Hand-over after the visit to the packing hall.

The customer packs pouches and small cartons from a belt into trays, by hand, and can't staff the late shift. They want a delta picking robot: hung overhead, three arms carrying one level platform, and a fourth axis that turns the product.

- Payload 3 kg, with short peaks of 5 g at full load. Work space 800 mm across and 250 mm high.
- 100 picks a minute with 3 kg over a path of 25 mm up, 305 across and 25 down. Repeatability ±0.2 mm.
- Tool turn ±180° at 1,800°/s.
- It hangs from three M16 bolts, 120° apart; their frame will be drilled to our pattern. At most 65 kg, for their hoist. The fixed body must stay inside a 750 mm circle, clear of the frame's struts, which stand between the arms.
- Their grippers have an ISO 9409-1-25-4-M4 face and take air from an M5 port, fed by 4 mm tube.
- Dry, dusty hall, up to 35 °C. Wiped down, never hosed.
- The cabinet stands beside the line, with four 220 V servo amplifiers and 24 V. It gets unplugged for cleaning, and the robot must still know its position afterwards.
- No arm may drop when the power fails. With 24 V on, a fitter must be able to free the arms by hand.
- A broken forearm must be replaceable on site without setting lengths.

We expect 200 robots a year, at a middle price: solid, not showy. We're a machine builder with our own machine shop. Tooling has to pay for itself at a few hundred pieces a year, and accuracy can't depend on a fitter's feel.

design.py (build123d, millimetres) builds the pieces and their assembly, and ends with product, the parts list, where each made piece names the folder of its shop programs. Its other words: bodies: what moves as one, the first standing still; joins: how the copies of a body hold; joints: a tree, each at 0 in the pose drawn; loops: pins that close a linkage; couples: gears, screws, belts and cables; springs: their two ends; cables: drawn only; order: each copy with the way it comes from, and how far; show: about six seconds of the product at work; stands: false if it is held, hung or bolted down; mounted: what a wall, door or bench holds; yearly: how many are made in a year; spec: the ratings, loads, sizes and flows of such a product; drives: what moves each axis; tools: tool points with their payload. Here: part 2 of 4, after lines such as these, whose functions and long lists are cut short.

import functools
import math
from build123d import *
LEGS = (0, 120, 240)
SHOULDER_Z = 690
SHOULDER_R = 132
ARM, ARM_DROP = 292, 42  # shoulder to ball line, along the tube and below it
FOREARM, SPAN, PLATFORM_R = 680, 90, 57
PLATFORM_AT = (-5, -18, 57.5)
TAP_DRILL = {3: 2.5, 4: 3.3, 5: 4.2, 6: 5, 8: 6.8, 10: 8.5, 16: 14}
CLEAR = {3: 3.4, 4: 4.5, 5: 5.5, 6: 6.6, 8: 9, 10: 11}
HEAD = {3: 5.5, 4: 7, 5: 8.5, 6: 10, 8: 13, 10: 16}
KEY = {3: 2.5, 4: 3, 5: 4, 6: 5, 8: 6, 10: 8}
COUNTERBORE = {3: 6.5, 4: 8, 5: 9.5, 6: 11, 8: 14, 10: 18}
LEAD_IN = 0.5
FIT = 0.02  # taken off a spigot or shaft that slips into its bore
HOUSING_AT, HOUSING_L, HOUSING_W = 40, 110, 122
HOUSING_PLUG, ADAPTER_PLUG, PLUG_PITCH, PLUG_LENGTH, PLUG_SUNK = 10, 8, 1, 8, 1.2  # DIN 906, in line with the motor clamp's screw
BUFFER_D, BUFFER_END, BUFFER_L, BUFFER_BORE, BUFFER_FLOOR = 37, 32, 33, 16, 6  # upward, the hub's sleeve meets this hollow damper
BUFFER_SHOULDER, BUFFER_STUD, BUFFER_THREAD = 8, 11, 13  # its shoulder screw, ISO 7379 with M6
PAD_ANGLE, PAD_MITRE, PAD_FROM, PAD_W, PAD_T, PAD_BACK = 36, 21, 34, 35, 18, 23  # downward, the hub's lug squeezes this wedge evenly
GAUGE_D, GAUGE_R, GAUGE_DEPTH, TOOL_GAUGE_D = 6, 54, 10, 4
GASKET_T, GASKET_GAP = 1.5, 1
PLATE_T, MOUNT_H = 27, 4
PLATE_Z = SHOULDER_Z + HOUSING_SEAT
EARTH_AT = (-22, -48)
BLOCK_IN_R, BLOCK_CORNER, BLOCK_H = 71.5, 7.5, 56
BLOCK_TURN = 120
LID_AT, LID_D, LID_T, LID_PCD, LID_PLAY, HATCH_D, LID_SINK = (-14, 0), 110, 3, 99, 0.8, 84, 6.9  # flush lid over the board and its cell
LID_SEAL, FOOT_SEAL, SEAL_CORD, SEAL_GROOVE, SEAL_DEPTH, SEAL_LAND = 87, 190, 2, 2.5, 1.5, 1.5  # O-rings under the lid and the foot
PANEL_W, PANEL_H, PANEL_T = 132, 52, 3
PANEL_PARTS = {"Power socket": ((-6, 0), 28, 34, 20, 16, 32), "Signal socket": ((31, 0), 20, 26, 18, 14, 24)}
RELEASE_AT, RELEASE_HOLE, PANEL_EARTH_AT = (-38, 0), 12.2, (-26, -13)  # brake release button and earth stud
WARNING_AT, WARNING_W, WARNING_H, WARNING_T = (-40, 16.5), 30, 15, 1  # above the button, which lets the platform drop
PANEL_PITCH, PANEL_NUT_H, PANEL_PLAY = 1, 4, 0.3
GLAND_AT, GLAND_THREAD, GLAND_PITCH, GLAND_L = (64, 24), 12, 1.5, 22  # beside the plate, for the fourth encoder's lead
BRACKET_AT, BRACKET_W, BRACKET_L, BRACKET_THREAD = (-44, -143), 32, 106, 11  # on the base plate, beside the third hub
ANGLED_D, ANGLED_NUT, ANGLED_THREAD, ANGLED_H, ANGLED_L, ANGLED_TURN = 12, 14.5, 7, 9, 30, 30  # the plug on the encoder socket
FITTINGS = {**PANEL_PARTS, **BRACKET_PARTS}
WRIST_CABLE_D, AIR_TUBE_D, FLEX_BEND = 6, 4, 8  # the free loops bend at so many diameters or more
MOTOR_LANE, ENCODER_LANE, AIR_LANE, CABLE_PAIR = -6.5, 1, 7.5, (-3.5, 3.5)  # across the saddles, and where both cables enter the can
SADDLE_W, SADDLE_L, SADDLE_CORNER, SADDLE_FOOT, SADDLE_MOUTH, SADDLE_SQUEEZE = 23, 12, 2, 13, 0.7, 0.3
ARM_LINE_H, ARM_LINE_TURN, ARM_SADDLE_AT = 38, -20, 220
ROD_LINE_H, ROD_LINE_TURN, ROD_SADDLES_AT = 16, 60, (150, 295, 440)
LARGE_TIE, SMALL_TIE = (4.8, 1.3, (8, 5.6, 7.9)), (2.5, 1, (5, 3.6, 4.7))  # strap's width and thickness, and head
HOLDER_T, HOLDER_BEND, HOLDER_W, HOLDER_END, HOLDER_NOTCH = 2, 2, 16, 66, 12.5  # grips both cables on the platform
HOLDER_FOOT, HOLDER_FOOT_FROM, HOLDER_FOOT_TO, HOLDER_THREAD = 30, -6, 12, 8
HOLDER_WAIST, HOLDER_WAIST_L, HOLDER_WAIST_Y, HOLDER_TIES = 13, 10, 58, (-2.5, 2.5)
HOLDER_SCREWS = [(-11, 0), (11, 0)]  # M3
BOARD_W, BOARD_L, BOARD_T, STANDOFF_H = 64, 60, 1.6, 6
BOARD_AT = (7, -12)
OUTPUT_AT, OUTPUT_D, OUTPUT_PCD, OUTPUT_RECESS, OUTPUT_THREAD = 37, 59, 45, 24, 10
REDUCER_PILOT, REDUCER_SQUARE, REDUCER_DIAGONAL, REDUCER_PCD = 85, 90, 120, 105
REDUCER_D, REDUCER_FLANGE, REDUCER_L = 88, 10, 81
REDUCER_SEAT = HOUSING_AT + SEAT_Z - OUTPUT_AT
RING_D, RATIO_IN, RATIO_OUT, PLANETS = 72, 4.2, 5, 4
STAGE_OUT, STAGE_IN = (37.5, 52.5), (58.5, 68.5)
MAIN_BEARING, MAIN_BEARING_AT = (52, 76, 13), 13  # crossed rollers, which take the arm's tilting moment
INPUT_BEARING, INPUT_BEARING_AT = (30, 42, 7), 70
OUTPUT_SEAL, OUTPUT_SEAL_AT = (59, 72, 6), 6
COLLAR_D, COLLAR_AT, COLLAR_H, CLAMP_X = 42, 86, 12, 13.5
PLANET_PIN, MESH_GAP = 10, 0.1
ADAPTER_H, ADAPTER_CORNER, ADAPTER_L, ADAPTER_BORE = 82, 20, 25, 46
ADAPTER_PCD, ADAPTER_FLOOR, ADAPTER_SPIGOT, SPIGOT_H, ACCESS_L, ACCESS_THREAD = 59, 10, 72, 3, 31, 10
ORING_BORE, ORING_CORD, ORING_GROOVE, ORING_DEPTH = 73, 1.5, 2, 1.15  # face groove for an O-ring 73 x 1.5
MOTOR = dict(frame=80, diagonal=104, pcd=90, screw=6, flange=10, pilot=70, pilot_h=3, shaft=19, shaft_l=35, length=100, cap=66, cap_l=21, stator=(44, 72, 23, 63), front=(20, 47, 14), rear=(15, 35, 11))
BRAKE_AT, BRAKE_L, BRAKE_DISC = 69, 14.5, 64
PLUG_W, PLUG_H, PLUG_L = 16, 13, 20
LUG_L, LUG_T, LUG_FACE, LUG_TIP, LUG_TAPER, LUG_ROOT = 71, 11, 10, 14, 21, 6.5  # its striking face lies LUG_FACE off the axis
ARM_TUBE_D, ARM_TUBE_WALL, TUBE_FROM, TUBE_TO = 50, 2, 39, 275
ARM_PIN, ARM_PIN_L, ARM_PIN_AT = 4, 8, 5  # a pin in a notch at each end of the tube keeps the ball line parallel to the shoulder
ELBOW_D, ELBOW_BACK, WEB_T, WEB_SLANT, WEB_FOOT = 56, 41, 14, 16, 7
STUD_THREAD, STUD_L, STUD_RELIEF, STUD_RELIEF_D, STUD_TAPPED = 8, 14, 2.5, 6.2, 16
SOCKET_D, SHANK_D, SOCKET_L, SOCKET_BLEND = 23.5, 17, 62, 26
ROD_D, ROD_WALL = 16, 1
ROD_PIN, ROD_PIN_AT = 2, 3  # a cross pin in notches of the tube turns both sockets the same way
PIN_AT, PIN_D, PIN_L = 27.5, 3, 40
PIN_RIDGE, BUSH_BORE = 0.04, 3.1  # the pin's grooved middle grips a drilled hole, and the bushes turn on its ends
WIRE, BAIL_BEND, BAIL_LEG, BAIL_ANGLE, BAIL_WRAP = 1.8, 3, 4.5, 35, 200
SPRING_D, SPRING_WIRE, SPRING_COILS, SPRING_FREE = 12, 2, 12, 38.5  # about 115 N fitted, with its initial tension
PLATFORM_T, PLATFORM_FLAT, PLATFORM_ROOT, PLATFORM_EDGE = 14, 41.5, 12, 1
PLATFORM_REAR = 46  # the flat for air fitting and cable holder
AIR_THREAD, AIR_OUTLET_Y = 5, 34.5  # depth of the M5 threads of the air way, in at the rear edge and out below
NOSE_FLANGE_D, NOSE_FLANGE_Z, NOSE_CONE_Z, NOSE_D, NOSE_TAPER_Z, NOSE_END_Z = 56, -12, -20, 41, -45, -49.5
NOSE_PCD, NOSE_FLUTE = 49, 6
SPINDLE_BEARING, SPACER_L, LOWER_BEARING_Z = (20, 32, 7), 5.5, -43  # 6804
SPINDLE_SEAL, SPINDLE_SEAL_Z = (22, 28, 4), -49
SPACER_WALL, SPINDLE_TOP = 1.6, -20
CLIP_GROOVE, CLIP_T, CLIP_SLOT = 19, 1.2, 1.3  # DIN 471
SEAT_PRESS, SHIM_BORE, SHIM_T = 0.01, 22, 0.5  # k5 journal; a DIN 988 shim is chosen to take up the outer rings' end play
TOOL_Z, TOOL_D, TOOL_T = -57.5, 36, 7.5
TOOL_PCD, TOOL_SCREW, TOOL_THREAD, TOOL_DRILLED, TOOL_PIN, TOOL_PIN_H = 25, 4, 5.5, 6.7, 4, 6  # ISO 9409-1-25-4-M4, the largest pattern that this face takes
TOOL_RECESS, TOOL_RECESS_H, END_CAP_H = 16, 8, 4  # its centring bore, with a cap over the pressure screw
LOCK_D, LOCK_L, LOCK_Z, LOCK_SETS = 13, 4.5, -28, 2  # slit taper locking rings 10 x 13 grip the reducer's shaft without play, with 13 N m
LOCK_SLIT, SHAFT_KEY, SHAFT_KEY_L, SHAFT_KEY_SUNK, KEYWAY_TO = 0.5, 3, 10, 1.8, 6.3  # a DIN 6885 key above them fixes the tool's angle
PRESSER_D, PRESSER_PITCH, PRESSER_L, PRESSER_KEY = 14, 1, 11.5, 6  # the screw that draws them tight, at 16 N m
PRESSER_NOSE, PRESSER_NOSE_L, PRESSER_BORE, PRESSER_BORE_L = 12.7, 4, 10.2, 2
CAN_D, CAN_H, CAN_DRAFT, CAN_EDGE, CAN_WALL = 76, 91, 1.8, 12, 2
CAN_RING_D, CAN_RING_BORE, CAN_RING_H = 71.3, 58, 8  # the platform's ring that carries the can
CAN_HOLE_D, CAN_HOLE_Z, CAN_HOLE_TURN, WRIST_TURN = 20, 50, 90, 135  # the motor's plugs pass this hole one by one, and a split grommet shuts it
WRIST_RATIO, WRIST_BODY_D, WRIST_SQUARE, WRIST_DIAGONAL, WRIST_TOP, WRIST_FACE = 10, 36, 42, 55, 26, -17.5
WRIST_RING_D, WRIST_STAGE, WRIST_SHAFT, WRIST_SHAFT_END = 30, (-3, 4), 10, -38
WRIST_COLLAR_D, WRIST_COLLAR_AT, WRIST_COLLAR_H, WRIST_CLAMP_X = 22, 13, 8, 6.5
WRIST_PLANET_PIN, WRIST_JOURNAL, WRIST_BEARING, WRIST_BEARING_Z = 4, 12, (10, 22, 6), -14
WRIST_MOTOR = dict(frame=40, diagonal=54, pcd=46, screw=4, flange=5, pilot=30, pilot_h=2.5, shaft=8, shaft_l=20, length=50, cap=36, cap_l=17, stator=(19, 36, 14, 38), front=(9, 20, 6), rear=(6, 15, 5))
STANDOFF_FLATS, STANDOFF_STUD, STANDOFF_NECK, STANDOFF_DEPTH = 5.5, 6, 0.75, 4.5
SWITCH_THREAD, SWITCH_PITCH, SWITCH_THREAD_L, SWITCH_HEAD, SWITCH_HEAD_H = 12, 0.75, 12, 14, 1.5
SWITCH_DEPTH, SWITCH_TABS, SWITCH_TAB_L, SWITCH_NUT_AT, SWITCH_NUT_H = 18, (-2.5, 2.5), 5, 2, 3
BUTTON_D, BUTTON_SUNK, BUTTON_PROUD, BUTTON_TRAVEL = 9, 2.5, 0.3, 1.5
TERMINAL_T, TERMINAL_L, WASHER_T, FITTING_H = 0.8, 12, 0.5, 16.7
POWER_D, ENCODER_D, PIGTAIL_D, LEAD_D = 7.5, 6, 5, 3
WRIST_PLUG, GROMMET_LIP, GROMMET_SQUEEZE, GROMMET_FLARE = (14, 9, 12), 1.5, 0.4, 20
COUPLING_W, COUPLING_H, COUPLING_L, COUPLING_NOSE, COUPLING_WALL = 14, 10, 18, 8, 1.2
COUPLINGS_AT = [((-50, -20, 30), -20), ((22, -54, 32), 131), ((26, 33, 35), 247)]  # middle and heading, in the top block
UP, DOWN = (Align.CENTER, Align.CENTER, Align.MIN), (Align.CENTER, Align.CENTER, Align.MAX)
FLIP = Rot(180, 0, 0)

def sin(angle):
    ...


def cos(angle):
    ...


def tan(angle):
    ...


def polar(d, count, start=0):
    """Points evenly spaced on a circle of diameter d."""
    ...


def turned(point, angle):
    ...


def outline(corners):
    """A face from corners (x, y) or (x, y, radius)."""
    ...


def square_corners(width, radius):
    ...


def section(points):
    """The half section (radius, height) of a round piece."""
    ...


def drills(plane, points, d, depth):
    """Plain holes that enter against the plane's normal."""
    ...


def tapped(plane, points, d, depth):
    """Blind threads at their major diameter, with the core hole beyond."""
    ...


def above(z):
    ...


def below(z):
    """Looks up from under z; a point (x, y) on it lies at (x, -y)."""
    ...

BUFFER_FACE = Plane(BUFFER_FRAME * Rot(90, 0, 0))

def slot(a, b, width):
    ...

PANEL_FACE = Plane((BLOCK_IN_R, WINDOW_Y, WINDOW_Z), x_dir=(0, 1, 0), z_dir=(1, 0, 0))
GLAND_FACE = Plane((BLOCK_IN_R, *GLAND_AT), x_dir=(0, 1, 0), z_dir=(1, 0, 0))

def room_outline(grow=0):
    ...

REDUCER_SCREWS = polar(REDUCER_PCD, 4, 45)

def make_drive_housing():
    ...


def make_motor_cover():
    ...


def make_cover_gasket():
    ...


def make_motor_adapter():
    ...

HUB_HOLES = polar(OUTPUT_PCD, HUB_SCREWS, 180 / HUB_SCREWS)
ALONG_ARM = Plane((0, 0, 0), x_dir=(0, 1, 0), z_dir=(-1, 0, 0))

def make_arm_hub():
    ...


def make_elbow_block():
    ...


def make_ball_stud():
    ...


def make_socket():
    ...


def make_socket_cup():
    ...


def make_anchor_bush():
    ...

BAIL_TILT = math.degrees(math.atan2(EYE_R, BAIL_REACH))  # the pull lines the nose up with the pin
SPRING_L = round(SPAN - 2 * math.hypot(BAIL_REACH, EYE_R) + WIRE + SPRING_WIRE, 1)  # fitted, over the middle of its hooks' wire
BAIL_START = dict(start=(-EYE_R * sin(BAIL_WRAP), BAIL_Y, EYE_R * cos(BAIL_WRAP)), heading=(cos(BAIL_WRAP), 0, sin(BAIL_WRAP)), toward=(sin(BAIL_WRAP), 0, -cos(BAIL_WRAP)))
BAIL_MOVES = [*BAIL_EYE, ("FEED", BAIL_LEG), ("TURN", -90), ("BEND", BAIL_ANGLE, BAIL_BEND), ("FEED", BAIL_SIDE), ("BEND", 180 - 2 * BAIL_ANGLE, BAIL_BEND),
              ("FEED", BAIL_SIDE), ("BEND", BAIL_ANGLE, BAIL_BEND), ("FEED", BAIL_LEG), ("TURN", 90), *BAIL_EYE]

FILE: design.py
def wire_path(start, heading, toward, moves):
    at, heading, toward, edges = Vector(start), Vector(heading), Vector(toward), []
    for word, amount, *radius in moves:
        if word == "FEED":
            edges.append(Edge.make_line(at, at + heading * amount))
        elif word == "BEND":
            along = lambda a: at + heading * radius[0] * sin(a) + toward * radius[0] * (1 - cos(a))
            edges.append(Edge.make_three_point_arc(at, along(amount / 2), along(amount)))
            heading, toward = heading * cos(amount) + toward * sin(amount), toward * cos(amount) - heading * sin(amount)
        else:
            toward = toward * cos(amount) + heading.cross(toward) * sin(amount)
        at = edges[-1] @ 1
    return Wire(edges)


def make_bail():
    with BuildPart() as bail:
        with BuildSketch(Plane(BAIL_START["start"], z_dir=BAIL_START["heading"])):
            Circle(WIRE / 2)
        sweep(path=wire_path(**BAIL_START, moves=BAIL_MOVES))
    return bail.part


def ring(inner, outer, length, edge=0):
    with BuildPart() as part:
        Cylinder(outer / 2, length, align=UP)
        Cylinder(inner / 2, length, align=UP, mode=Mode.SUBTRACT)
        if edge:
            chamfer(part.edges().filter_by(GeomType.CIRCLE), edge)
    return part.part


def make_tension_spring():
    return ring(SPRING_D - 2 * SPRING_WIRE, SPRING_D, SPRING_L)


def saddle(tube_d, height):
    """It lies on a tube and takes the three lines in grooves, which the tie over it draws shut."""
    foot = math.sqrt(tube_d**2 - SADDLE_FOOT**2) / 2
    half, top = SADDLE_W / 2, height + WRIST_CABLE_D / 2
    side = [(SADDLE_FOOT / 2 + SADDLE_CORNER, foot, 0), (half, height - SADDLE_CORNER, 0), (half, top, SADDLE_CORNER)]
    with BuildPart() as part:
        with BuildSketch():
            add(outline(side + [(-x, y, radius) for x, y, radius in side[::-1]]))
            Circle(tube_d / 2, mode=Mode.SUBTRACT)
            for lane, d in ((MOTOR_LANE, WRIST_CABLE_D), (ENCODER_LANE, WRIST_CABLE_D), (AIR_LANE, AIR_TUBE_D)):
                with Locations((lane, height)):
                    Rectangle(SADDLE_MOUTH * d, d, align=(Align.CENTER, Align.MIN), mode=Mode.SUBTRACT)
                    Circle(d / 2, mode=Mode.SUBTRACT)
        extrude(amount=SADDLE_L / 2, both=True)
    return part.part


def make_arm_saddle():
    return saddle(ARM_TUBE_D, ARM_LINE_H)


def make_rod_saddle():
    return saddle(ROD_D, ROD_LINE_H)


# Platform and fourth axis

STUD_FACES = [Plane((*turned((s * ELBOW_D / 2, -PLATFORM_R), a), 0), z_dir=(*turned((s, 0), a), 0)) for a in LEGS for s in (-1, 1)]
NOSE_SCREWS = polar(NOSE_PCD, 4)
AIR_FACE, AIR_WAY_L = Plane((0, PLATFORM_REAR, 0), x_dir=(-1, 0, 0), z_dir=(0, 1, 0)), PLATFORM_REAR - AIR_OUTLET_Y + 0.5
TOOL_GAUGE_AT = (0, TOOL_D / 2)  # at the back


def radial(d, z, angle):
    """A plane that looks outward from a diameter."""
    return Plane((*turned((d / 2, 0), angle), z), z_dir=(cos(angle), sin(angle), 0))


RING_FACES = [radial(CAN_RING_D, (PLATFORM_T + CAN_RING_H) / 2, leg + 90) for leg in LEGS]


def platform_outline():
    """Three arms with a flat between each two."""
    half, end = ELBOW_D / 2, -PLATFORM_R - WEB_T / 2
    roots = [(half * cos(30) - flat) / sin(30) for flat in (PLATFORM_FLAT, PLATFORM_REAR, PLATFORM_FLAT)]
    arms = [[(-half, roots[k - 1], PLATFORM_ROOT), (-half, end, 0), (half, end, 0), (half, roots[k], PLATFORM_ROOT)] for k in range(3)]
    return outline([(*turned(c[:2], a), c[2]) for a, arm in zip(LEGS, arms) for c in arm])


def make_platform():
    top, under = above(PLATFORM_T / 2), below(-PLATFORM_T / 2)
    with BuildPart() as platform:
        extrude(platform_outline(), PLATFORM_T / 2, both=True)
        chamfer([e for e in platform.edges() if abs(e.center().Z) > 1], PLATFORM_EDGE)
        add(drills(top, [(0, 0)], WRIST_BODY_D, PLATFORM_T), mode=Mode.SUBTRACT)
        with Locations(top):
            Cone(WRIST_BODY_D / 2, WRIST_BODY_D / 2 + LEAD_IN, LEAD_IN, align=DOWN, mode=Mode.SUBTRACT)
        add(drills(top, NOSE_SCREWS, CLEAR[3], PLATFORM_T) + tapped(under, [(0, -AIR_OUTLET_Y)], 5, AIR_THREAD), mode=Mode.SUBTRACT)
        add(drills(AIR_FACE, [(0, 0)], 5, AIR_THREAD) + drills(AIR_FACE, [(0, 0)], TAP_DRILL[5], AIR_WAY_L) + tapped(AIR_FACE, HOLDER_SCREWS, 3, HOLDER_THREAD), mode=Mode.SUBTRACT)
        with BuildSketch(top):
            Circle(CAN_RING_D / 2)
            Circle(CAN_RING_BORE / 2, mode=Mode.SUBTRACT)
        extrude(amount=CAN_RING_H)
        chamfer(platform.edges().group_by(Axis.Z)[-1], LEAD_IN)
        for face in RING_FACES:
            add(drills(face, [(0, 0)], 3, CAN_RING_H), mode=Mode.SUBTRACT)
        for face in STUD_FACES:
            add(tapped(face, [(0, 0)], STUD_THREAD, STUD_TAPPED), mode=Mode.SUBTRACT)
    return platform.part


HOLDER_TOP = CAN_HOLE_Z - WRIST_CABLE_D / 2


def holder_face(top):
    """The foot, which straddles the air fitting, and the strip that rises from it."""
    with BuildSketch(mode=Mode.PRIVATE) as sketch:
        with Locations((0, HOLDER_FOOT_FROM)):
            RectangleRounded(HOLDER_FOOT, HOLDER_FOOT_TO - HOLDER_FOOT_FROM, HOLDER_T, align=(Align.CENTER, Align.MIN))
        Rectangle(HOLDER_W, top, align=(Align.CENTER, Align.MIN))
        fillet([v for v in sketch.vertices() if math.dist((abs(v.X), v.Y), (HOLDER_W / 2, HOLDER_FOOT_TO)) < 0.01], HOLDER_T)
        with Locations((0, -HOLDER_NOTCH / 2)):
            SlotCenterToCenter(HOLDER_NOTCH, HOLDER_NOTCH, rotation=90, mode=Mode.SUBTRACT)
        with Locations(*HOLDER_SCREWS):
            Circle(CLEAR[3] / 2, mode=Mode.SUBTRACT)
    return sketch.sketch


def holder_notches(y):
    """They keep the ties from sliding off the tongue."""
    with BuildSketch(mode=Mode.PRIVATE) as sketch:
        with Locations((0, y)), GridLocations(HOLDER_WAIST + HOLDER_W, 0, 2, 1):
            RectangleRounded(HOLDER_W, HOLDER_WAIST_L, LEAD_IN)
    return sketch.sketch


def make_cable_holder():
    back, under = PLATFORM_REAR + HOLDER_T, HOLDER_TOP - HOLDER_T
    side = [(PLATFORM_REAR, HOLDER_FOOT_FROM), (back, HOLDER_FOOT_FROM), (back, under, HOLDER_BEND), (HOLDER_END, under), (HOLDER_END, HOLDER_TOP), (PLATFORM_REAR, HOLDER_TOP, HOLDER_BEND + HOLDER_T)]
    with BuildPart() as holder:
        extrude(Plane.YZ * outline(side), HOLDER_FOOT, both=True)
        extrude(AIR_FACE * holder_face(HOLDER_TOP), HOLDER_END, mode=Mode.INTERSECT)
        extrude(above(under) * holder_notches(HOLDER_WAIST_Y), HOLDER_T, mode=Mode.SUBTRACT)
    return holder.part


def nose_profiles():
    """Outside and inside, from the platform down."""
    top, seat, seal = -PLATFORM_T / 2, SPINDLE_BEARING[1] / 2, SPINDLE_SEAL[1] / 2
    outside = [(NOSE_FLANGE_D / 2, top), (NOSE_FLANGE_D / 2, NOSE_FLANGE_Z), (NOSE_D / 2, NOSE_CONE_Z), (NOSE_D / 2, NOSE_TAPER_Z), (TOOL_D / 2, NOSE_END_Z)]
    inside = [(seat + LEAD_IN, top), (seat, top - LEAD_IN), (seat, LOWER_BEARING_Z), (seal, LOWER_BEARING_Z), (seal, NOSE_END_Z + LEAD_IN), (seal + LEAD_IN / 2, NOSE_END_Z)]
    return outside, inside


def make_nose():
    outside, inside = nose_profiles()
    with BuildPart() as nose:
        revolve(section(outside + inside[::-1]), Axis.Z)
        add(drills(below(NOSE_END_Z), NOSE_SCREWS, NOSE_FLUTE, NOSE_FLANGE_Z - NOSE_END_Z) + drills(below(NOSE_FLANGE_Z), NOSE_SCREWS, CLEAR[3], PLATFORM_T), mode=Mode.SUBTRACT)
        extrude(above(NOSE_END_Z) * slot(TOOL_GAUGE_AT, (0, NOSE_D), TOOL_GAUGE_D), NOSE_TAPER_Z - NOSE_END_Z, mode=Mode.SUBTRACT)
    return nose.part


UPPER_BEARING_Z = LOWER_BEARING_Z + SPINDLE_BEARING[2] + SPACER_L
CLIP_Z = UPPER_BEARING_Z + SPINDLE_BEARING[2]
PRESSER_Z = LOCK_Z - LOCK_SETS * LOCK_L
SPINDLE_THREAD = (TOOL_Z + TOOL_RECESS_H, PRESSER_Z - PRESSER_NOSE_L + 2 * PRESSER_PITCH)
SPINDLE_GAUGE_AT = turned(TOOL_GAUGE_AT, 90 - WRIST_TURN)
TOOL_SCREWS, TOOL_PIN_AT = polar(TOOL_PCD, 4), polar(TOOL_PCD, 1, 45)[0]
KEY_SEAT = Plane((WRIST_SHAFT / 2 - SHAFT_KEY_SUNK, 0, (WRIST_FACE + LOCK_Z) / 2), x_dir=(0, 0, 1), z_dir=(1, 0, 0))


def spindle_profiles():
    """The stretches of the half section, from the mouth of the bore round the outside."""
    seat, track, rim, recess, neck, edge = (SPINDLE_BEARING[0] + SEAT_PRESS) / 2, SPINDLE_SEAL[0] / 2, TOOL_D / 2, TOOL_RECESS / 2, TOOL_Z + TOOL_T, LEAD_IN
    return (
        [(WRIST_SHAFT / 2, SPINDLE_TOP - edge), (WRIST_SHAFT / 2 + edge, SPINDLE_TOP)],
        [(seat - edge, SPINDLE_TOP), (seat, SPINDLE_TOP - edge)],
        [(seat, CLIP_Z + CLIP_SLOT), (CLIP_GROOVE / 2, CLIP_Z + CLIP_SLOT), (CLIP_GROOVE / 2, CLIP_Z), (seat, CLIP_Z)],
        [(seat, LOWER_BEARING_Z), (track - edge / 2, LOWER_BEARING_Z), (track, LOWER_BEARING_Z - edge), (track, neck), (rim, neck), (rim, TOOL_Z + edge), (rim - edge, TOOL_Z)],
        [(recess + edge, TOOL_Z), (recess, TOOL_Z + edge), (recess, TOOL_Z + TOOL_RECESS_H), (LOCK_D / 2, TOOL_Z + TOOL_RECESS_H), (LOCK_D / 2, LOCK_Z), (WRIST_SHAFT / 2, LOCK_Z)],
    )


def make_tool_spindle():
    with BuildPart() as spindle:
        revolve(section(sum(spindle_profiles(), [])), Axis.Z)
        add(stepped((PRESSER_D, *SPINDLE_THREAD)) + drills(above(TOOL_Z + TOOL_T), [SPINDLE_GAUGE_AT], TOOL_GAUGE_D, TOOL_T), mode=Mode.SUBTRACT)
        with BuildSketch(above(LOCK_Z)):
            Rectangle(KEYWAY_TO, SHAFT_KEY, align=(Align.MIN, Align.CENTER))
        extrude(amount=SPINDLE_TOP - LOCK_Z, mode=Mode.SUBTRACT)
        face = below(TOOL_Z)
        add(drills(face, TOOL_SCREWS, TOOL_SCREW, TOOL_THREAD) + drills(face, TOOL_SCREWS, TAP_DRILL[TOOL_SCREW], TOOL_DRILLED), mode=Mode.SUBTRACT)
        add(drills(face, [TOOL_PIN_AT], TOOL_PIN, TOOL_PIN_H) + drills(face, [TOOL_PIN_AT], TOOL_PIN - 0.2, TOOL_DRILLED), mode=Mode.SUBTRACT)
    return spindle.part


def presser_profile():
    """The outside, from the key's end to the nose's face at z = 0."""
    r, nose, tip = PRESSER_D / 2, PRESSER_NOSE / 2, 0.7 * PRESSER_PITCH
    return [(r - tip, -PRESSER_L), (r, tip - PRESSER_L), (r, -PRESSER_NOSE_L), (nose, -PRESSER_NOSE_L), (nose, 0)]


def make_pressure_screw():
    with BuildPart() as screw:
        revolve(section([(0, -PRESSER_L), *presser_profile(), (0, 0)]), Axis.Z)
        Cylinder(PRESSER_BORE / 2, PRESSER_BORE_L, align=DOWN, mode=Mode.SUBTRACT)
        with BuildSketch():
            RegularPolygon(PRESSER_KEY / 2, 6, major_radius=False)
        extrude(amount=-PRESSER_L, mode=Mode.SUBTRACT)
    return screw.part


OUTER_SPACER = (SPINDLE_BEARING[1] - 0.1 - 2 * SPACER_WALL, SPINDLE_BEARING[1] - 0.1, SPACER_L)
INNER_SPACER = (SPINDLE_BEARING[0] + 0.1, SPINDLE_BEARING[0] + 0.1 + 2 * SPACER_WALL, SPACER_L)


def make_outer_spacer():
    return ring(*OUTER_SPACER)


def make_inner_spacer():
    return ring(*INNER_SPACER)


def can_body(wall):
    r, h = CAN_D / 2 - wall, CAN_H - wall
    with BuildPart(mode=Mode.PRIVATE) as body:
        revolve(section([(0, 0), (r, 0), (r - h * tan(CAN_DRAFT), h, CAN_EDGE - wall), (0, h)]), Axis.Z)
    return body.part


CAN_HOLE_FACE = radial(CAN_D, CAN_HOLE_Z - PLATFORM_T / 2, CAN_HOLE_TURN)
CAN_SCREW_FACES = [radial(CAN_D - CAN_RING_H * tan(CAN_DRAFT) + 0.15, CAN_RING_H / 2, leg + 90) for leg in LEGS]


def make_motor_can():
    with BuildPart() as can:
        add(can_body(0))
        add(can_body(CAN_WALL), mode=Mode.SUBTRACT)
        add(drills(CAN_HOLE_FACE, [(0, 0)], CAN_HOLE_D, 3 * CAN_WALL), mode=Mode.SUBTRACT)
        for face in CAN_SCREW_FACES:
            add(drills(face, [(0, 0)], CLEAR[3], 2 * CAN_WALL), mode=Mode.SUBTRACT)
    return can.part


# Bought parts


def turned_part(profile):
    with BuildPart() as part:
        revolve(section(profile), Axis.Z)
    return part.part


def stepped(*steps):
    """Cylinders (diameter, from, to) on the z axis."""
    return [Solid.make_cylinder(d / 2, z1 - z0, above(z0)) for d, z0, z1 in steps]


def clipped_square(width, diagonal):
    with BuildSketch(mode=Mode.PRIVATE) as sketch:
        Rectangle(width, width)
        Circle(diagonal / 2, mode=Mode.INTERSECT)
    return sketch.sketch


@functools.cache
def cap_screw(d, length):
    """ISO 4762"""
    head, tip = HEAD[d] / 2, min(0.12 * d, 0.6)
    with BuildPart() as screw:
        revolve(section([(0, -length), (d / 2 - tip, -length), (d / 2, tip - length), (d / 2, 0), (head, 0), (head, 0.9 * d), (head - 0.09 * d, d), (0, d)]), Axis.Z)
        with BuildSketch(above(d)):
            RegularPolygon(KEY[d] / 2, 6, major_radius=False)
        extrude(amount=-0.55 * d, mode=Mode.SUBTRACT)
    return screw.part


def make_button_screw():
    """ISO 7380 M3x8"""
    with BuildPart() as screw:
        with BuildSketch(Plane.XZ):
            with BuildLine():
                Polyline((1.3, 1.65), (0, 1.65), (0, -8), (1.14, -8), (1.5, -7.64), (1.5, 0), (2.85, 0), (2.85, 0.3))
                RadiusArc((2.85, 0.3), (1.3, 1.65), -3)
            make_face()
        revolve(axis=Axis.Z)
        with BuildSketch(above(1.65)):
            RegularPolygon(1, 6, major_radius=False)
        extrude(amount=-1.04, mode=Mode.SUBTRACT)
    return screw.part


def make_countersunk_screw():
    """ISO 10642 M3x8"""
    with BuildPart() as screw:
        revolve(section([(0, 0), (0, -8), (1.2, -8), (1.5, -7.7), (1.5, -1.86), (3.36, 0)]), Axis.Z)
        with BuildSketch():
            RegularPolygon(1, 6, major_radius=False)
        extrude(amount=-1.3, mode=Mode.SUBTRACT)
    return screw.part


def make_lock_nut():
    """ISO 10511 M4"""
    with BuildPart() as nut:
        with BuildSketch():
            RegularPolygon(3.5, 6, major_radius=False)
        extrude(amount=3.2)
        with Locations((0, 0, 3.2)):
            Cone(3.3, 2.8, 1.8, align=UP)
        Cylinder(2, 5, align=UP, mode=Mode.SUBTRACT)
    return nut.part


@functools.cache
def dowel(d, length):
    """ISO 2338"""
    end = d / 10
    return turned_part([(0, 0), (d / 2 - end, 0), (d / 2, end), (d / 2, length - end), (d / 2 - end, length), (0, length)])


def inner_bearing(size):
    """A bearing inside a bought unit, drawn as one ring with its ball track."""
    bore, outer, width = size
    with BuildPart() as bearing:
        add(ring(bore + 0.06, outer, width))
        with BuildSketch(above(0), above(width - 0.5)):
            Circle((bore + 3 * outer) / 8)
            Circle((3 * bore + outer) / 8, mode=Mode.SUBTRACT)
        extrude(amount=0.5, dir=(0, 0, 1), mode=Mode.SUBTRACT)
    return bearing.part


def lip_seal(shaft, outer, width):
    r, h = shaft / 2, (outer - shaft) / 2
    corners = [(0.93, 0), (1.06, 0.1), (1.06, 0.9), (0.93, 1), (0.72, 1), (0.72, 0.28), (0.42, 0.28), (0.42, 0.95), (0.25, 0.95), (-0.06, 0.72), (0.2, 0.28), (0.22, 0)]
    return turned_part([(r + a * h, b * width) for a, b in corners])


def motor_room(m):
    """From the front bearing's shoulder to the rear shield."""
    return m["front"][2] + 3, m["length"] - m["rear"][2] - 2


def motor_case(m):
    start, end = motor_room(m)
    corners = polar(m["pcd"], 4, 45)
    with BuildPart() as case:
        extrude(clipped_square(m["frame"], m["diagonal"]), m["length"])
        add(stepped((m["pilot"] - FIT, -m["pilot_h"], 0)))
        add(drills(above(m["length"]), corners, COUNTERBORE[m["screw"]] + 1, m["length"] - m["flange"]), mode=Mode.SUBTRACT)  # flutes for the screws
        add(drills(above(m["flange"]), corners, CLEAR[m["screw"]], m["flange"]), mode=Mode.SUBTRACT)
        add(stepped((m["front"][0] + 1, -m["pilot_h"], 2), (m["front"][1], 2, start), (m["stator"][1], start, end), (m["rear"][1], end, m["length"] - 1), (m["rear"][0] + 1, end, m["length"])), mode=Mode.SUBTRACT)
    return case.part


def motor_stator(m):
    bore, outer, start, end = m["stator"]
    depth = (outer - bore) / 2
    with BuildPart() as stator:
        add(stepped((outer, start, end), (outer - 0.4 * depth, start - 4, end + 4)))  # stack and winding heads
        add(stepped((bore, start, end), (bore + 0.2 * depth, start - 4, start), (bore + 0.2 * depth, end, end + 4)), mode=Mode.SUBTRACT)
        with BuildSketch(above(start)):
            with PolarLocations(bore / 2, 12):
                Rectangle(0.2 * depth, bore / 20)
        extrude(amount=end - start, mode=Mode.SUBTRACT)  # slot mouths
    return stator.part


def motor_rotor(m, brake):
    bore, _, start, end = m["stator"]
    code_disc = m["length"] + 0.3 * m["cap_l"]
    with BuildPart() as rotor:
        add(stepped((m["shaft"], -m["shaft_l"], 1), (m["front"][0], 1, end + 4), (bore - 1, start, end), (m["rear"][0], end, code_disc), (0.6 * m["cap"], code_disc - 1.5, code_disc)))
        chamfer(rotor.faces().sort_by(Axis.Z)[0].edges(), LEAD_IN)
        if brake:
            add(stepped((BRAKE_DISC, BRAKE_AT + BRAKE_L + 0.3, motor_room(m)[1] - 0.3)))
    return rotor.part


def encoder_cap(m):
    with BuildPart() as cap:
        Cylinder(m["cap"] / 2, m["cap_l"], align=UP)
        fillet(cap.faces().sort_by(Axis.Z)[-1].edges(), 2.5)
        Cylinder(m["cap"] / 2 - 2, m["cap_l"] - 2, align=UP, mode=Mode.SUBTRACT)
    return cap.part


def encoder_reader(m):
    """The encoder's board, with its reading head over the code disc."""
    z = 0.3 * m["cap_l"] + 3.5
    with BuildPart() as reader:
        add(stepped((m["cap"] - 4, z, z + 1.6)))
        with Locations((0.22 * m["cap"], 0, z)):
            Box(0.15 * m["cap"], 0.15 * m["cap"], 3, align=DOWN)
        with Locations((0, 0, z + 1.6)):
            Box(10, 10, 1.5, align=UP)
    return reader.part


def make_motor_brake():
    with BuildPart() as brake:
        add(ring(MOTOR["front"][0] + 4, MOTOR["stator"][1], BRAKE_L))
        with BuildSketch(above(BRAKE_L - 3.3)):
            Circle(MOTOR["stator"][1] / 2)
            Circle(BRAKE_DISC / 2, mode=Mode.SUBTRACT)
        extrude(amount=0.3, mode=Mode.SUBTRACT)  # the armature's air gap
    return brake.part


def make_motor_plug():
    with BuildPart() as plug:
        Box(PLUG_W, PLUG_H, PLUG_L, align=(Align.CENTER, Align.MIN, Align.MIN))
        chamfer(plug.edges().filter_by(Axis.Z).group_by(Axis.Y)[-1], 2.5)
    return plug.part


def make_wrist_plug():
    with BuildPart() as plug:
        Box(*WRIST_PLUG, align=(Align.CENTER, Align.MIN, Align.CENTER))
        chamfer(plug.faces().sort_by(Axis.Y)[-1].edges(), 1)
    return plug.part


REDUCER_BACK = REDUCER_L - SPIGOT_H - 0.2
SUN_IN, SUN_OUT, WRIST_SUN = RING_D / (RATIO_IN - 1), RING_D / (RATIO_OUT - 1), WRIST_RING_D / (WRIST_RATIO - 1)
PLANETS_IN, PLANETS_OUT, WRIST_PLANETS = polar((RING_D + SUN_IN) / 2, PLANETS), polar((RING_D + SUN_OUT) / 2, PLANETS), polar((WRIST_RING_D + WRIST_SUN) / 2, 3)


def make_reducer_case():
    back = REDUCER_SEAT + REDUCER_FLANGE
    with BuildPart() as case:
        add(stepped((REDUCER_PILOT - FIT, OUTPUT_SEAL_AT - 1, REDUCER_SEAT), (REDUCER_D, back, REDUCER_L)))
        extrude(above(REDUCER_SEAT) * clipped_square(REDUCER_SQUARE, REDUCER_DIAGONAL), REDUCER_FLANGE)
        chamfer(case.faces().sort_by(Axis.Z)[0].edges(), LEAD_IN)
        add(stepped((MAIN_BEARING[1], MAIN_BEARING_AT, MAIN_BEARING_AT + MAIN_BEARING[2]), (RING_D, 0, INPUT_BEARING_AT - 0.5), (INPUT_BEARING[1], 0, REDUCER_L), (ADAPTER_SPIGOT, REDUCER_BACK, REDUCER_L)), mode=Mode.SUBTRACT)
        add(drills(above(back), REDUCER_SCREWS, CLEAR[8], REDUCER_FLANGE) + drills(above(REDUCER_BACK), polar(ADAPTER_PCD, 4), 5, 9), mode=Mode.SUBTRACT)
    return case.part


def make_reducer_output():
    first, last = MAIN_BEARING_AT, MAIN_BEARING_AT + MAIN_BEARING[2]
    with BuildPart() as output:
        add(stepped((OUTPUT_D, 0, first), (MAIN_BEARING[0], first, last), (MAIN_BEARING[0] + 5, last, STAGE_OUT[0] - 0.5)))
        add(drills(above(STAGE_OUT[1]), PLANETS_OUT, PLANET_PIN, STAGE_OUT[1] - last))
        add(drills(below(0), [(0, 0)], OUTPUT_RECESS, 6) + drills(below(0), HUB_HOLES, 6, OUTPUT_THREAD), mode=Mode.SUBTRACT)
    return output.part


def make_reducer_carrier():
    """The first stage's carrier, with the second stage's sun."""
    with BuildPart() as carrier:
        add(stepped((SUN_OUT, STAGE_OUT[0], STAGE_IN[0] - 1), (RING_D - 10, STAGE_OUT[1] + 0.5, STAGE_IN[0] - 0.5)))
        add(drills(above(STAGE_IN[1]), PLANETS_IN, PLANET_PIN, STAGE_IN[1] - STAGE_IN[0] + 1))
    return carrier.part


def planet(ring_d, sun, pin, stage):
    """Drawn at its pitch circle, without teeth."""
    return ring(pin, (ring_d - sun) / 2 - MESH_GAP, stage[1] - stage[0])


def clamp_seat(x, z, d):
    return Plane((x, d + 1, z), z_dir=(0, 1, 0))


def clamp_input(steps, bore, bottom, collar, x, d):
    """A sun gear's shaft, with a slit collar that grips the motor shaft."""
    size, start, end = collar
    seat = clamp_seat(x, (start + end) / 2, d)
    with BuildPart() as shaft:
        add(stepped(*steps, collar))
        add(stepped((bore, bottom, end)), mode=Mode.SUBTRACT)
        with Locations((0, 0, start - 3)):
            Box(size, 1, end, align=(Align.MIN, Align.CENTER, Align.MIN), mode=Mode.SUBTRACT)
        add(drills(seat.offset(size), [(0, 0)], HEAD[d] + 0.5, size) + drills(seat, [(0, 0)], CLEAR[d], d + 1) + drills(seat, [(0, 0)], d, size), mode=Mode.SUBTRACT)
    return shaft.part


def make_reducer_input():
    steps = (SUN_IN, STAGE_IN[0], COLLAR_AT), (INPUT_BEARING[0], STAGE_IN[1] + 0.5, COLLAR_AT)
    return clamp_input(steps, MOTOR["shaft"], REDUCER_L + ADAPTER_L - MOTOR["shaft_l"] - 0.5, (COLLAR_D, COLLAR_AT, COLLAR_AT + COLLAR_H), CLAMP_X, 5)


WRIST_CLAMP = clamp_seat(WRIST_CLAMP_X, WRIST_COLLAR_AT + WRIST_COLLAR_H / 2, 3)

def make_wrist_reducer_case():
    top, low, high = PLATFORM_T / 2, *WRIST_STAGE
    with BuildPart() as case:
        add(stepped((SPINDLE_BEARING[1] - FIT, WRIST_FACE, 0), (WRIST_BODY_D - FIT, LEAD_IN - top, top)))
        extrude(above(top) * clipped_square(WRIST_SQUARE, WRIST_DIAGONAL), WRIST_TOP - top)
        chamfer(case.faces().sort_by(Axis.Z)[0].edges(), 0.3)
        add(stepped((WRIST_SHAFT + 1, WRIST_FACE, low), (WRIST_BEARING[1], WRIST_BEARING_Z, low), (WRIST_RING_D, low - 2.5, high + 1), (WRIST_JOURNAL + 0.06, high, WRIST_TOP),
                    (WRIST_COLLAR_D + 4, WRIST_COLLAR_AT - 3, WRIST_TOP), (WRIST_MOTOR["pilot"], WRIST_TOP - 3, WRIST_TOP)), mode=Mode.SUBTRACT)
        add(drills(below(top), polar(NOSE_PCD, 4, 45), 3, 7.5) + drills(above(WRIST_TOP), polar(WRIST_MOTOR["pcd"], 4, 45), 4, 8.5), mode=Mode.SUBTRACT)
        add(drills(WRIST_CLAMP.offset(WRIST_SQUARE / 2), [(0, 0)], COUNTERBORE[3], WRIST_SQUARE / 2), mode=Mode.SUBTRACT)
    return case.part


def make_wrist_reducer_output():
    low, high = WRIST_STAGE
    with BuildPart() as output:
        add(stepped((WRIST_SHAFT - FIT, WRIST_SHAFT_END, low - 1), (WRIST_RING_D - 6, low - 2.3, low - 0.2)))
        chamfer(output.faces().sort_by(Axis.Z)[0].edges(), LEAD_IN)
        add(drills(above(high), WRIST_PLANETS, WRIST_PLANET_PIN, high - low + 1))
        add(KEY_SEAT.location * make_shaft_key(), mode=Mode.SUBTRACT)
    return output.part


def make_shaft_key():
    """DIN 6885 A"""
    with BuildPart() as key:
        with BuildSketch():
            SlotOverall(SHAFT_KEY_L, SHAFT_KEY)
        extrude(amount=SHAFT_KEY)
    return key.part


def make_locking_ring():
    """The inner and the outer ring, drawn as one."""
    with BuildPart() as lock:
        add(ring(WRIST_SHAFT - FIT, LOCK_D, LOCK_L))
        Box(LOCK_D, LOCK_SLIT, LOCK_L, align=(Align.MAX, Align.CENTER, Align.MIN), mode=Mode.SUBTRACT)
    return lock.part


def make_wrist_reducer_input():
    steps = (WRIST_SUN, WRIST_STAGE[0], WRIST_COLLAR_AT), (WRIST_JOURNAL, WRIST_STAGE[1] + 0.3, WRIST_COLLAR_AT)
    return clamp_input(steps, WRIST_MOTOR["shaft"], WRIST_TOP - WRIST_MOTOR["shaft_l"] - 0.5, (WRIST_COLLAR_D, WRIST_COLLAR_AT, WRIST_COLLAR_AT + WRIST_COLLAR_H), WRIST_CLAMP_X, 3)


def make_circlip():
    inner, lug = CLIP_GROOVE / 2, 4
    with BuildPart() as clip:
        with BuildSketch():
            with Locations((0, 0.5)):
                Circle(inner + 2.1)
            with Locations((0, -0.6 * inner)):
                Rectangle(11.6, inner + lug, align=(Align.CENTER, Align.MAX))
            Circle(inner + lug, mode=Mode.INTERSECT)
            Circle(inner, mode=Mode.SUBTRACT)
            Rectangle(3.6, inner + 2 * lug, align=(Align.CENTER, Align.MAX), mode=Mode.SUBTRACT)
            with Locations((-3.8, -10.9), (3.8, -10.9)):
                Circle(1, mode=Mode.SUBTRACT)
        extrude(amount=CLIP_T)
    return clip.part


def make_end_cap():
    r = TOOL_RECESS / 2 + 0.15
    return turned_part([(0, 0), (r, 0), (r, END_CAP_H - LEAD_IN), (r - LEAD_IN, END_CAP_H), (r - 1.5, END_CAP_H), (r - 1.5, 1), (0, 1)])


def o_ring(bore, cord):
    with BuildPart() as oring:
        Torus((bore + cord) / 2, cord / 2)
    return oring.part


def make_foot_seal():
    """An O-ring, laid in the top block's three-cornered groove."""
    path = room_outline(SEAL_LAND + SEAL_GROOVE / 2).outer_wire()
    with BuildPart() as seal:
        with BuildSketch(Plane(path @ 0, z_dir=path % 0)):
            Circle(SEAL_CORD / 2)
        sweep(path=path)
    return seal.part


def make_stop_pad():
    """A piece of bar, square at the block and mitred to the lug's face."""
    ends = (PAD_FROM, PAD_FROM + PAD_W)
    with BuildPart() as pad:
        extrude(outline([(x, LUG_FACE / cos(PAD_MITRE) - x * tan(PAD_MITRE)) for x in ends] + [(x, PAD_BACK) for x in ends[::-1]]), PAD_T)
    return pad.part


def make_stop_buffer():
    end, bore, hole = BUFFER_END / 2, BUFFER_BORE / 2, BUFFER_SHOULDER / 2 + 0.1
    with BuildPart() as buffer:
        with BuildSketch(Plane.XZ):
            with BuildLine():
                Polyline((end, BUFFER_L), (bore, BUFFER_L), (bore, BUFFER_FLOOR), (hole, BUFFER_FLOOR), (hole, 0), (end, 0))
                ThreePointArc((end, 0), (BUFFER_D / 2, BUFFER_L / 2), (end, BUFFER_L))
            make_face()
        revolve(axis=Axis.Z)
    return buffer.part


def make_buffer_screw():
    """ISO 7379, with the end of its shoulder at z = 0."""
    with BuildPart() as screw:
        add(stepped((4.6, -2, 0), (6, -BUFFER_STUD, -2), (BUFFER_SHOULDER, 0, BUFFER_FLOOR), (HEAD[8], BUFFER_FLOOR, BUFFER_FLOOR + 5.5)))
        chamfer(screw.edges().sort_by(Axis.Z)[0], 0.6)
        with BuildSketch(screw.faces().sort_by(Axis.Z)[-1]):
            RegularPolygon(2, 6, major_radius=False)
        extrude(amount=-3.3, mode=Mode.SUBTRACT)
    return screw.part


def make_anchor_pin():
    """ISO 8742, with its ridges as they are once driven."""
    with BuildPart() as pin:
        add(Pos(0, 0, -PIN_L / 2) * dowel(PIN_D, PIN_L))
        Cylinder((PIN_D + PIN_RIDGE) / 2, PIN_L / 3)
        with PolarLocations(PIN_D / 2, 3):
            Box(PIN_D / 6, PIN_D / 6, PIN_L / 3, rotation=(0, 0, 45), mode=Mode.SUBTRACT)
    return pin.part


def screw_plug(d):
    """DIN 906, drawn straight, with its top at z = 0."""
    with BuildPart() as plug:
        Cylinder(d / 2, PLUG_LENGTH, align=DOWN)
        chamfer(plug.edges().sort_by(Axis.Z)[0], 0.6)
        with BuildSketch():
            RegularPolygon(d / 4, 6, major_radius=False)
        extrude(amount=-PLUG_LENGTH / 2, mode=Mode.SUBTRACT)
    return plug.part


def notched_tube(d, wall, length, pin, pin_at, both_sides):
    with BuildPart() as tube:
        add(ring(d - 2 * wall, d, length))
        with BuildSketch(Plane.YZ):
            with Locations((0, 0), (0, length)):
                SlotCenterToCenter(2 * (pin_at + LEAD_IN), pin + FIT, rotation=90)
        extrude(amount=-d, both=both_sides, mode=Mode.SUBTRACT)
    return tube.part


def make_arm_tube():
    return notched_tube(ARM_TUBE_D, ARM_TUBE_WALL, TUBE_TO - TUBE_FROM, ARM_PIN, ARM_PIN_AT, False)


def make_forearm_tube():
    return notched_tube(ROD_D, ROD_WALL, FOREARM - 2 * SOCKET_L, ROD_PIN, ROD_PIN_AT, True)


def contacts(mouth, thread, depth):
    """What is hollow in a round socket: the room for the plug, less its pins and the key that clocks it."""
    with BuildPart(mode=Mode.PRIVATE) as room:
        add(drills(mouth, [(0, 0)], thread - 4, depth))
        with Locations(mouth), Locations((0, thread / 2 - 2)):
            Box(2, 2.4, depth, align=DOWN, mode=Mode.SUBTRACT)
        add(drills(mouth.offset(-2), polar(thread / 2, thread // 3) + [(0, 0)], 1.5, depth), mode=Mode.SUBTRACT)
    return room.part


def panel_part(name):
    """A round socket or bulkhead, seated on z = 0 with its thread down."""
    _, thread, collar, outside, inside, _ = FITTINGS[name]
    with BuildPart() as part:
        add(stepped((thread, -PANEL_T - inside, 0), (collar, 0, 2), (thread - 1, 0, outside)))
        add(contacts(above(outside), thread, outside / 2) if name in PANEL_PARTS else stepped((AIR_TUBE_D + 0.2, -PANEL_T - inside, outside)), mode=Mode.SUBTRACT)
    return part.part


def cable_socket(name):
    """It is the end of a wrist cable: the plug goes in at the thread, and the cable leaves by a bend-relief boot."""
    _, thread, collar, outside, inside, _ = FITTINGS[name]
    r, bore, end = thread / 2, WRIST_CABLE_D / 2, -PANEL_T - inside
    with BuildPart() as part:
        revolve(section([(0, end), (r, end), (r, 0), (collar / 2, 0), (collar / 2, 2), (r, 2), (r, outside / 2), (bore + 1, outside), (bore, outside), (bore, outside / 2), (0, outside / 2)]), Axis.Z)
        add(contacts(below(end), thread, inside / 2), mode=Mode.SUBTRACT)
    return part.part


def make_angled_plug():
    """Its nut goes down over the socket's end at z = 0, and its lead leaves along x."""
    with BuildPart() as plug:
        add(stepped((ANGLED_NUT, -ANGLED_THREAD, 3), (ANGLED_D + 1, 3, ANGLED_H + ANGLED_D / 2 + 1)))
        fillet(plug.edges().sort_by(Axis.Z)[-1], 1)
        with Locations(Plane.YZ * Pos(0, ANGLED_H)):
            Cone(ANGLED_D / 2 - LEAD_IN, PIGTAIL_D / 2 + 1, ANGLED_L, align=UP)
        add(stepped((FITTINGS["Encoder socket"][1], -ANGLED_THREAD, 0)), mode=Mode.SUBTRACT)
    return plug.part


def make_cable_gland():
    with BuildPart() as gland:
        revolve(section([(0, -8), (GLAND_THREAD / 2, -8), (GLAND_THREAD / 2, 5.5), (8.4, 5.5), (8.4, 16), (GLAND_THREAD / 2, GLAND_L), (0, GLAND_L)]), Axis.Z)
        with BuildSketch():
            RegularPolygon(7.5, 6, major_radius=False)
        extrude(amount=3.5)
        add(stepped((PIGTAIL_D, -8, GLAND_L)), mode=Mode.SUBTRACT)
    return gland.part


def panel_nut(name):
    _, thread, *_, flats = FITTINGS[name]
    with BuildPart() as nut:
        with BuildSketch():
            RegularPolygon(flats / 2, 6, major_radius=False)
            Circle(thread / 2, mode=Mode.SUBTRACT)
        extrude(amount=-PANEL_NUT_H)
    return nut.part


def make_standoff():
    with BuildPart() as standoff:
        with BuildSketch():
            RegularPolygon(STANDOFF_FLATS / 2, 6, major_radius=False, rotation=30)
        extrude(amount=STANDOFF_H)
        add(stepped((TAP_DRILL[3], -STANDOFF_NECK, 0), (3, -STANDOFF_STUD, -STANDOFF_NECK)))
        chamfer(standoff.edges().group_by(Axis.Z)[0], 0.3)
        add(drills(above(STANDOFF_H), [(0, 0)], 3, STANDOFF_DEPTH), mode=Mode.SUBTRACT)
    return standoff.part


def make_release_switch():
    with BuildPart() as switch:
        add(stepped((SWITCH_HEAD, 0, SWITCH_HEAD_H), (SWITCH_THREAD, -SWITCH_THREAD_L, 0), (SWITCH_THREAD - 2, -SWITCH_DEPTH, 0)))
        chamfer(switch.edges().sort_by(Axis.Z)[-1], 0.8)
        with Locations(*[(x, 0, -SWITCH_DEPTH) for x in SWITCH_TABS]):
            Box(0.5, 2.2, SWITCH_TAB_L, align=DOWN)
        add(drills(above(SWITCH_HEAD_H), [(0, 0)], BUTTON_D + 0.2, BUTTON_SUNK + BUTTON_TRAVEL + 0.1), mode=Mode.SUBTRACT)
    return switch.part


def make_release_button():
    with BuildPart() as button:
        add(stepped((BUTTON_D, SWITCH_HEAD_H - BUTTON_SUNK, SWITCH_HEAD_H + BUTTON_PROUD)))
        fillet(button.edges().sort_by(Axis.Z)[-1], 0.25)
    return button.part


def make_release_nut():
    with BuildPart() as nut:
        with BuildSketch(above(-SWITCH_NUT_AT)):
            RegularPolygon(SWITCH_HEAD / 2, 6, major_radius=False)
            Circle(SWITCH_THREAD / 2 + 0.04, mode=Mode.SUBTRACT)
        extrude(amount=-SWITCH_NUT_H)
    return nut.part


def make_warning_plate():
    with BuildPart() as plate:
        with BuildSketch():
            RectangleRounded(WARNING_W, WARNING_H, 1)
        extrude(amount=WARNING_T)
    return plate.part


def make_ring_terminal():
    with BuildPart() as terminal:
        with BuildSketch():
            Circle(4.25)
            Rectangle(7.6, 3.4, align=(Align.MIN, Align.CENTER))
            Circle(2.15, mode=Mode.SUBTRACT)
        extrude(amount=TERMINAL_T)
        with BuildSketch(Plane.YZ.offset(7)):
            with Locations((0, 2.05)):
                Circle(2)
                Circle(1.2, mode=Mode.SUBTRACT)
        extrude(amount=TERMINAL_L - 7)
    return terminal.part


def make_air_fitting():
    with BuildPart() as fitting:
        add(stepped((5, -4, 0), (9.8, 0, FITTING_H - 2.2), (8, 0, FITTING_H)))
        with BuildSketch():
            RegularPolygon(5, 6, major_radius=False)
        extrude(amount=4)
        add(stepped((2.5, -4, FITTING_H), (4.2, 1.7, FITTING_H)), mode=Mode.SUBTRACT)
    return fitting.part


def coupling_half(plug):
    """An in-line connector along x; the plug's nose has one cut corner, which keys it."""
    w, h = COUPLING_W / 2 - COUPLING_WALL, COUPLING_H / 2 - COUPLING_WALL
    with BuildPart() as half:
        extrude(Plane.YZ * outline([(x * COUPLING_W / 2, y * COUPLING_H / 2, 1) for x, y, _ in square_corners(2, 0)]), -COUPLING_L if plug else COUPLING_L)
        extrude(Plane.YZ * outline([(-w, -h), (w, -h), (w, h - 2), (w - 2, h), (-w, h)]), COUPLING_NOSE, mode=Mode.ADD if plug else Mode.SUBTRACT)
    return half.part


def cable_tie(size, d, top, width, corner, lanes=(0,)):
    """Drawn tight round a tube or cables and what lies against them, with its head on that and its tail cut off."""
    strap, thickness, head = size
    with BuildPart() as tie:
        for grow, mode in ((thickness, Mode.ADD), (0, Mode.SUBTRACT)):
            with BuildSketch():
                with Locations(*[(lane, 0) for lane in lanes]):
                    Circle(d / 2 + grow)
                with Locations((0, top - corner)):
                    SlotCenterToCenter(width - 2 * corner, 2 * (corner + grow))
                make_hull()
            extrude(amount=strap / 2, both=True, mode=mode)
        with Locations((0, top, 0)):
            Box(*head, align=(Align.CENTER, Align.MIN, Align.CENTER))
    return tie.part


def saddle_tie(tube_d, height):
    return cable_tie(LARGE_TIE, tube_d, height + WRIST_CABLE_D / 2 - SADDLE_SQUEEZE, SADDLE_W, SADDLE_CORNER)


def make_holder_tie():
    return cable_tie(SMALL_TIE, WRIST_CABLE_D, WRIST_CABLE_D / 2 + HOLDER_T, HOLDER_WAIST + 0.1, 0.1, CABLE_PAIR)


def make_can_grommet():
    """Drawn as it lies on the can's curved wall."""
    face, deep = CAN_HOLE_FACE.offset(GROMMET_LIP), CAN_HOLE_D
    with BuildPart() as grommet:
        add(drills(face, [(0, 0)], CAN_HOLE_D + 3 * GROMMET_LIP, deep))
        add(can_body(0) - can_body(CAN_WALL), mode=Mode.SUBTRACT)
        add(drills(face, [(0, 0)], CAN_HOLE_D + GROMMET_SQUEEZE, deep))
        add(can_body(-GROMMET_LIP), mode=Mode.INTERSECT)
        add(can_body(CAN_WALL + GROMMET_LIP), mode=Mode.SUBTRACT)
        r, throat = WRIST_CABLE_D / 2, GROMMET_LIP + CAN_WALL
        with Locations(Plane(face.offset(-throat).origin, x_dir=(1, 0, 0), z_dir=-face.z_dir)), Locations(*[(x, 0) for x in CABLE_PAIR]):
            Cylinder(r, throat, align=DOWN, mode=Mode.SUBTRACT)
            Cone(r, r + deep / 2 * tan(GROMMET_FLARE), deep / 2, align=UP, mode=Mode.SUBTRACT)  # the cables turn off inside
    return grommet.part




def shoulder_angle(leg, platform=PLATFORM_AT):
    """How far the upper arm points down when the platform stands there."""
    x, y = turned(platform[:2], -leg)
    out, down, crank = PLATFORM_R - y - SHOULDER_R, SHOULDER_Z - platform[2], math.hypot(ARM, ARM_DROP)
    reach = math.hypot(out, down)
    opening = math.acos((crank**2 + reach**2 + x**2 - FOREARM**2) / (2 * crank * reach))
    return math.degrees(math.atan2(down, out) - opening - math.atan2(ARM_DROP, ARM))


def point(frame, x=0, y=0, z=0):
    return (frame * Pos(x, y, z)).position


def way(frame, x, y, z):
    return (point(frame, x, y, z) - point(frame)).normalized()


PLATE = Pos(0, 0, PLATE_Z)
BLOCK = PLATE * Pos(0, 0, PLATE_T) * Rot(0, 0, BLOCK_TURN)
PANEL = BLOCK * PANEL_FACE.location
LID = BLOCK * Pos(*LID_AT, BLOCK_H - LID_T)
BOARD = PLATE * Pos(*BOARD_AT, PLATE_T + STANDOFF_H) * Rot(0, 0, BLOCK_TURN - 90)
DRIVES = [Rot(0, 0, leg) * Plane((0, -SHOULDER_R, SHOULDER_Z), x_dir=(0, 1, 0), z_dir=(1, 0, 0)).location for leg in LEGS]
ANGLES = [shoulder_angle(leg) for leg in LEGS]
ARMS = [drive * Rot(0, 0, angle) for drive, angle in zip(DRIVES, ANGLES)]
ELBOWS = [arm * Pos(-ARM, -ARM_DROP, 0) for arm in ARMS]
HOUSINGS = [drive * Pos(0, 0, HOUSING_AT) for drive in DRIVES]
COVERS = [housing * Pos(0, 0, HOUSING_L + GASKET_GAP) for housing in HOUSINGS]
REDUCERS = [drive * Pos(0, 0, OUTPUT_AT) for drive in DRIVES]
OUTPUTS = [arm * Pos(0, 0, OUTPUT_AT) for arm in ARMS]
CLAMPS = [reducer * Rot(0, 0, 180) for reducer in REDUCERS]  # with the screw's head downward
ADAPTERS = [reducer * Pos(0, 0, REDUCER_L) for reducer in REDUCERS]
MOTORS = [reducer * Pos(0, 0, REDUCER_L + ADAPTER_L) for reducer in REDUCERS]
PLATFORM = Pos(*PLATFORM_AT)
WRIST = PLATFORM * Rot(0, 0, WRIST_TURN - 90)
WRIST_MOTOR_AT = WRIST * Pos(0, 0, WRIST_TOP)


def rod_frame(k, side):
    """At the elbow ball: z along the rod, x toward its twin, y along the anchor pins."""
    upper = point(ELBOWS[k], z=side * SPAN / 2)
    along = (point(PLATFORM * Rot(0, 0, LEGS[k]), side * SPAN / 2, -PLATFORM_R) - upper).normalized()
    across = way(ELBOWS[k], 0, 0, -side)
    return Plane(upper, x_dir=across - along * across.dot(along), z_dir=along).location


def tie_frame(rod, k, at):
    """On the first rod's anchor pin: x along the spring, y along the pin."""
    across = way(ELBOWS[k], 0, 0, 1)
    return Plane(point(rod, z=at), x_dir=across, z_dir=across.cross(way(rod, 0, 1, 0))).location


RODS = [rod_frame(k, side) for k in range(3) for side in (-1, 1)]
SOCKETS = [rod * end for rod in RODS for end in (Location(), Pos(0, 0, FOREARM) * FLIP)]
CABLE_ROD = 4  # the far rod of the third leg carries the fourth axis' lines
ARM_LINE, ROD_LINE = ARMS[2] * ALONG_ARM.location * Rot(0, 0, ARM_LINE_TURN), RODS[CABLE_ROD] * Rot(0, 0, ROD_LINE_TURN)
ARM_SADDLE, ROD_SADDLES = ARM_LINE * Pos(0, 0, ARM_SADDLE_AT), [ROD_LINE * Pos(0, 0, z) for z in ROD_SADDLES_AT]
TIES = [tie_frame(RODS[2 * k], k, at) for k in range(3) for at in (PIN_AT, FOREARM - PIN_AT)]


def at(frame, points, z=0, flip=False):
    return [frame * Pos(x, y, z) * (FLIP if flip else Location()) for x, y in points]


def each(frames, points, z=0, flip=False):
    return [place for frame in frames for place in at(frame, points, z, flip)]


ORIGIN = [(0, 0)]
LEG_PLATES = [Rot(0, 0, leg) * PLATE for leg in LEGS]
BRACKET = LEG_PLATES[2] * Pos(*BRACKET_AT, PLATE_T)
FITTED = {name: PANEL * Pos(*place) if name in PANEL_PARTS else BRACKET * Pos(*place, PANEL_T) * FLIP for name, (place, *_) in FITTINGS.items()}
COUPLINGS = [BLOCK * Pos(*place) * Rot(0, 0, heading) for place, heading in COUPLINGS_AT]
BUFFERS = [drive * BUFFER_FACE.location for drive in DRIVES]
GLAND = BLOCK * GLAND_FACE.location
ANGLED = FITTED["Encoder socket"] * FLIP * Pos(0, 0, FITTINGS["Encoder socket"][4]) * Rot(0, 0, ANGLED_TURN)
WRIST_PLUGS = [WRIST * Rot(0, 0, turn) * Pos(0, WRIST_MOTOR["frame"] / 2, CAN_HOLE_Z) for turn in (0, -90)]  # the motor's and the encoder's
EARTH = PLATE * Pos(*EARTH_AT, PLATE_T) * Rot(0, 0, BLOCK_TURN)
CAN = PLATFORM * Pos(0, 0, PLATFORM_T / 2)
HOLDER = PLATFORM * AIR_FACE.location
PANEL_EARTH = PANEL * Pos(*PANEL_EARTH_AT) * Rot(0, 180, 0)
RELEASE = PANEL * Pos(*RELEASE_AT, PANEL_T)
BAILS = [f * end * Rot(0, BAIL_TILT, 0) for f in TIES for end in (Location(), Pos(SPAN, 0, 0) * Rot(0, 180, 0))]

if __name__ == "__main__":
    housing, cover, gasket, adapter, oring, pad = make_drive_housing(), make_motor_cover(), make_cover_gasket(), make_motor_adapter(), o_ring(ORING_BORE, ORING_CORD), make_stop_pad()
    hub, arm_tube, elbow, stud, forearm_tube = make_arm_hub(), make_arm_tube(), make_elbow_block(), make_ball_stud(), make_forearm_tube()
    socket, cup, anchor_pin, bush, bail, spring = make_socket(), make_socket_cup(), make_anchor_pin(), make_anchor_bush(), make_bail(), make_tension_spring()
    reducer_case, reducer_output, reducer_carrier, reducer_input = make_reducer_case(), make_reducer_output(), make_reducer_carrier(), make_reducer_input()
    planet_out, planet_in = planet(RING_D, SUN_OUT, PLANET_PIN, STAGE_OUT), planet(RING_D, SUN_IN, PLANET_PIN, STAGE_IN)
    main_bearing, input_bearing, output_seal = inner_bearing(MAIN_BEARING), inner_bearing(INPUT_BEARING), lip_seal(*OUTPUT_SEAL)
    case, stator, rotor, brake, plug = motor_case(MOTOR), motor_stator(MOTOR), motor_rotor(MOTOR, True), make_motor_brake(), make_motor_plug()
    front_bearing, rear_bearing, cap, reader = inner_bearing(MOTOR["front"]), inner_bearing(MOTOR["rear"]), encoder_cap(MOTOR), encoder_reader(MOTOR)
    wrist_planet, outer_spacer = planet(WRIST_RING_D, WRIST_SUN, WRIST_PLANET_PIN, WRIST_STAGE), make_outer_spacer()
    inner_ring, outer_ring = ring(SPINDLE_BEARING[0], 23.8, SPINDLE_BEARING[2]), ring(23.9, *SPINDLE_BEARING[1:])
    standoff, can_screw, lid_screw = make_standoff(), make_button_screw(), make_countersunk_screw()
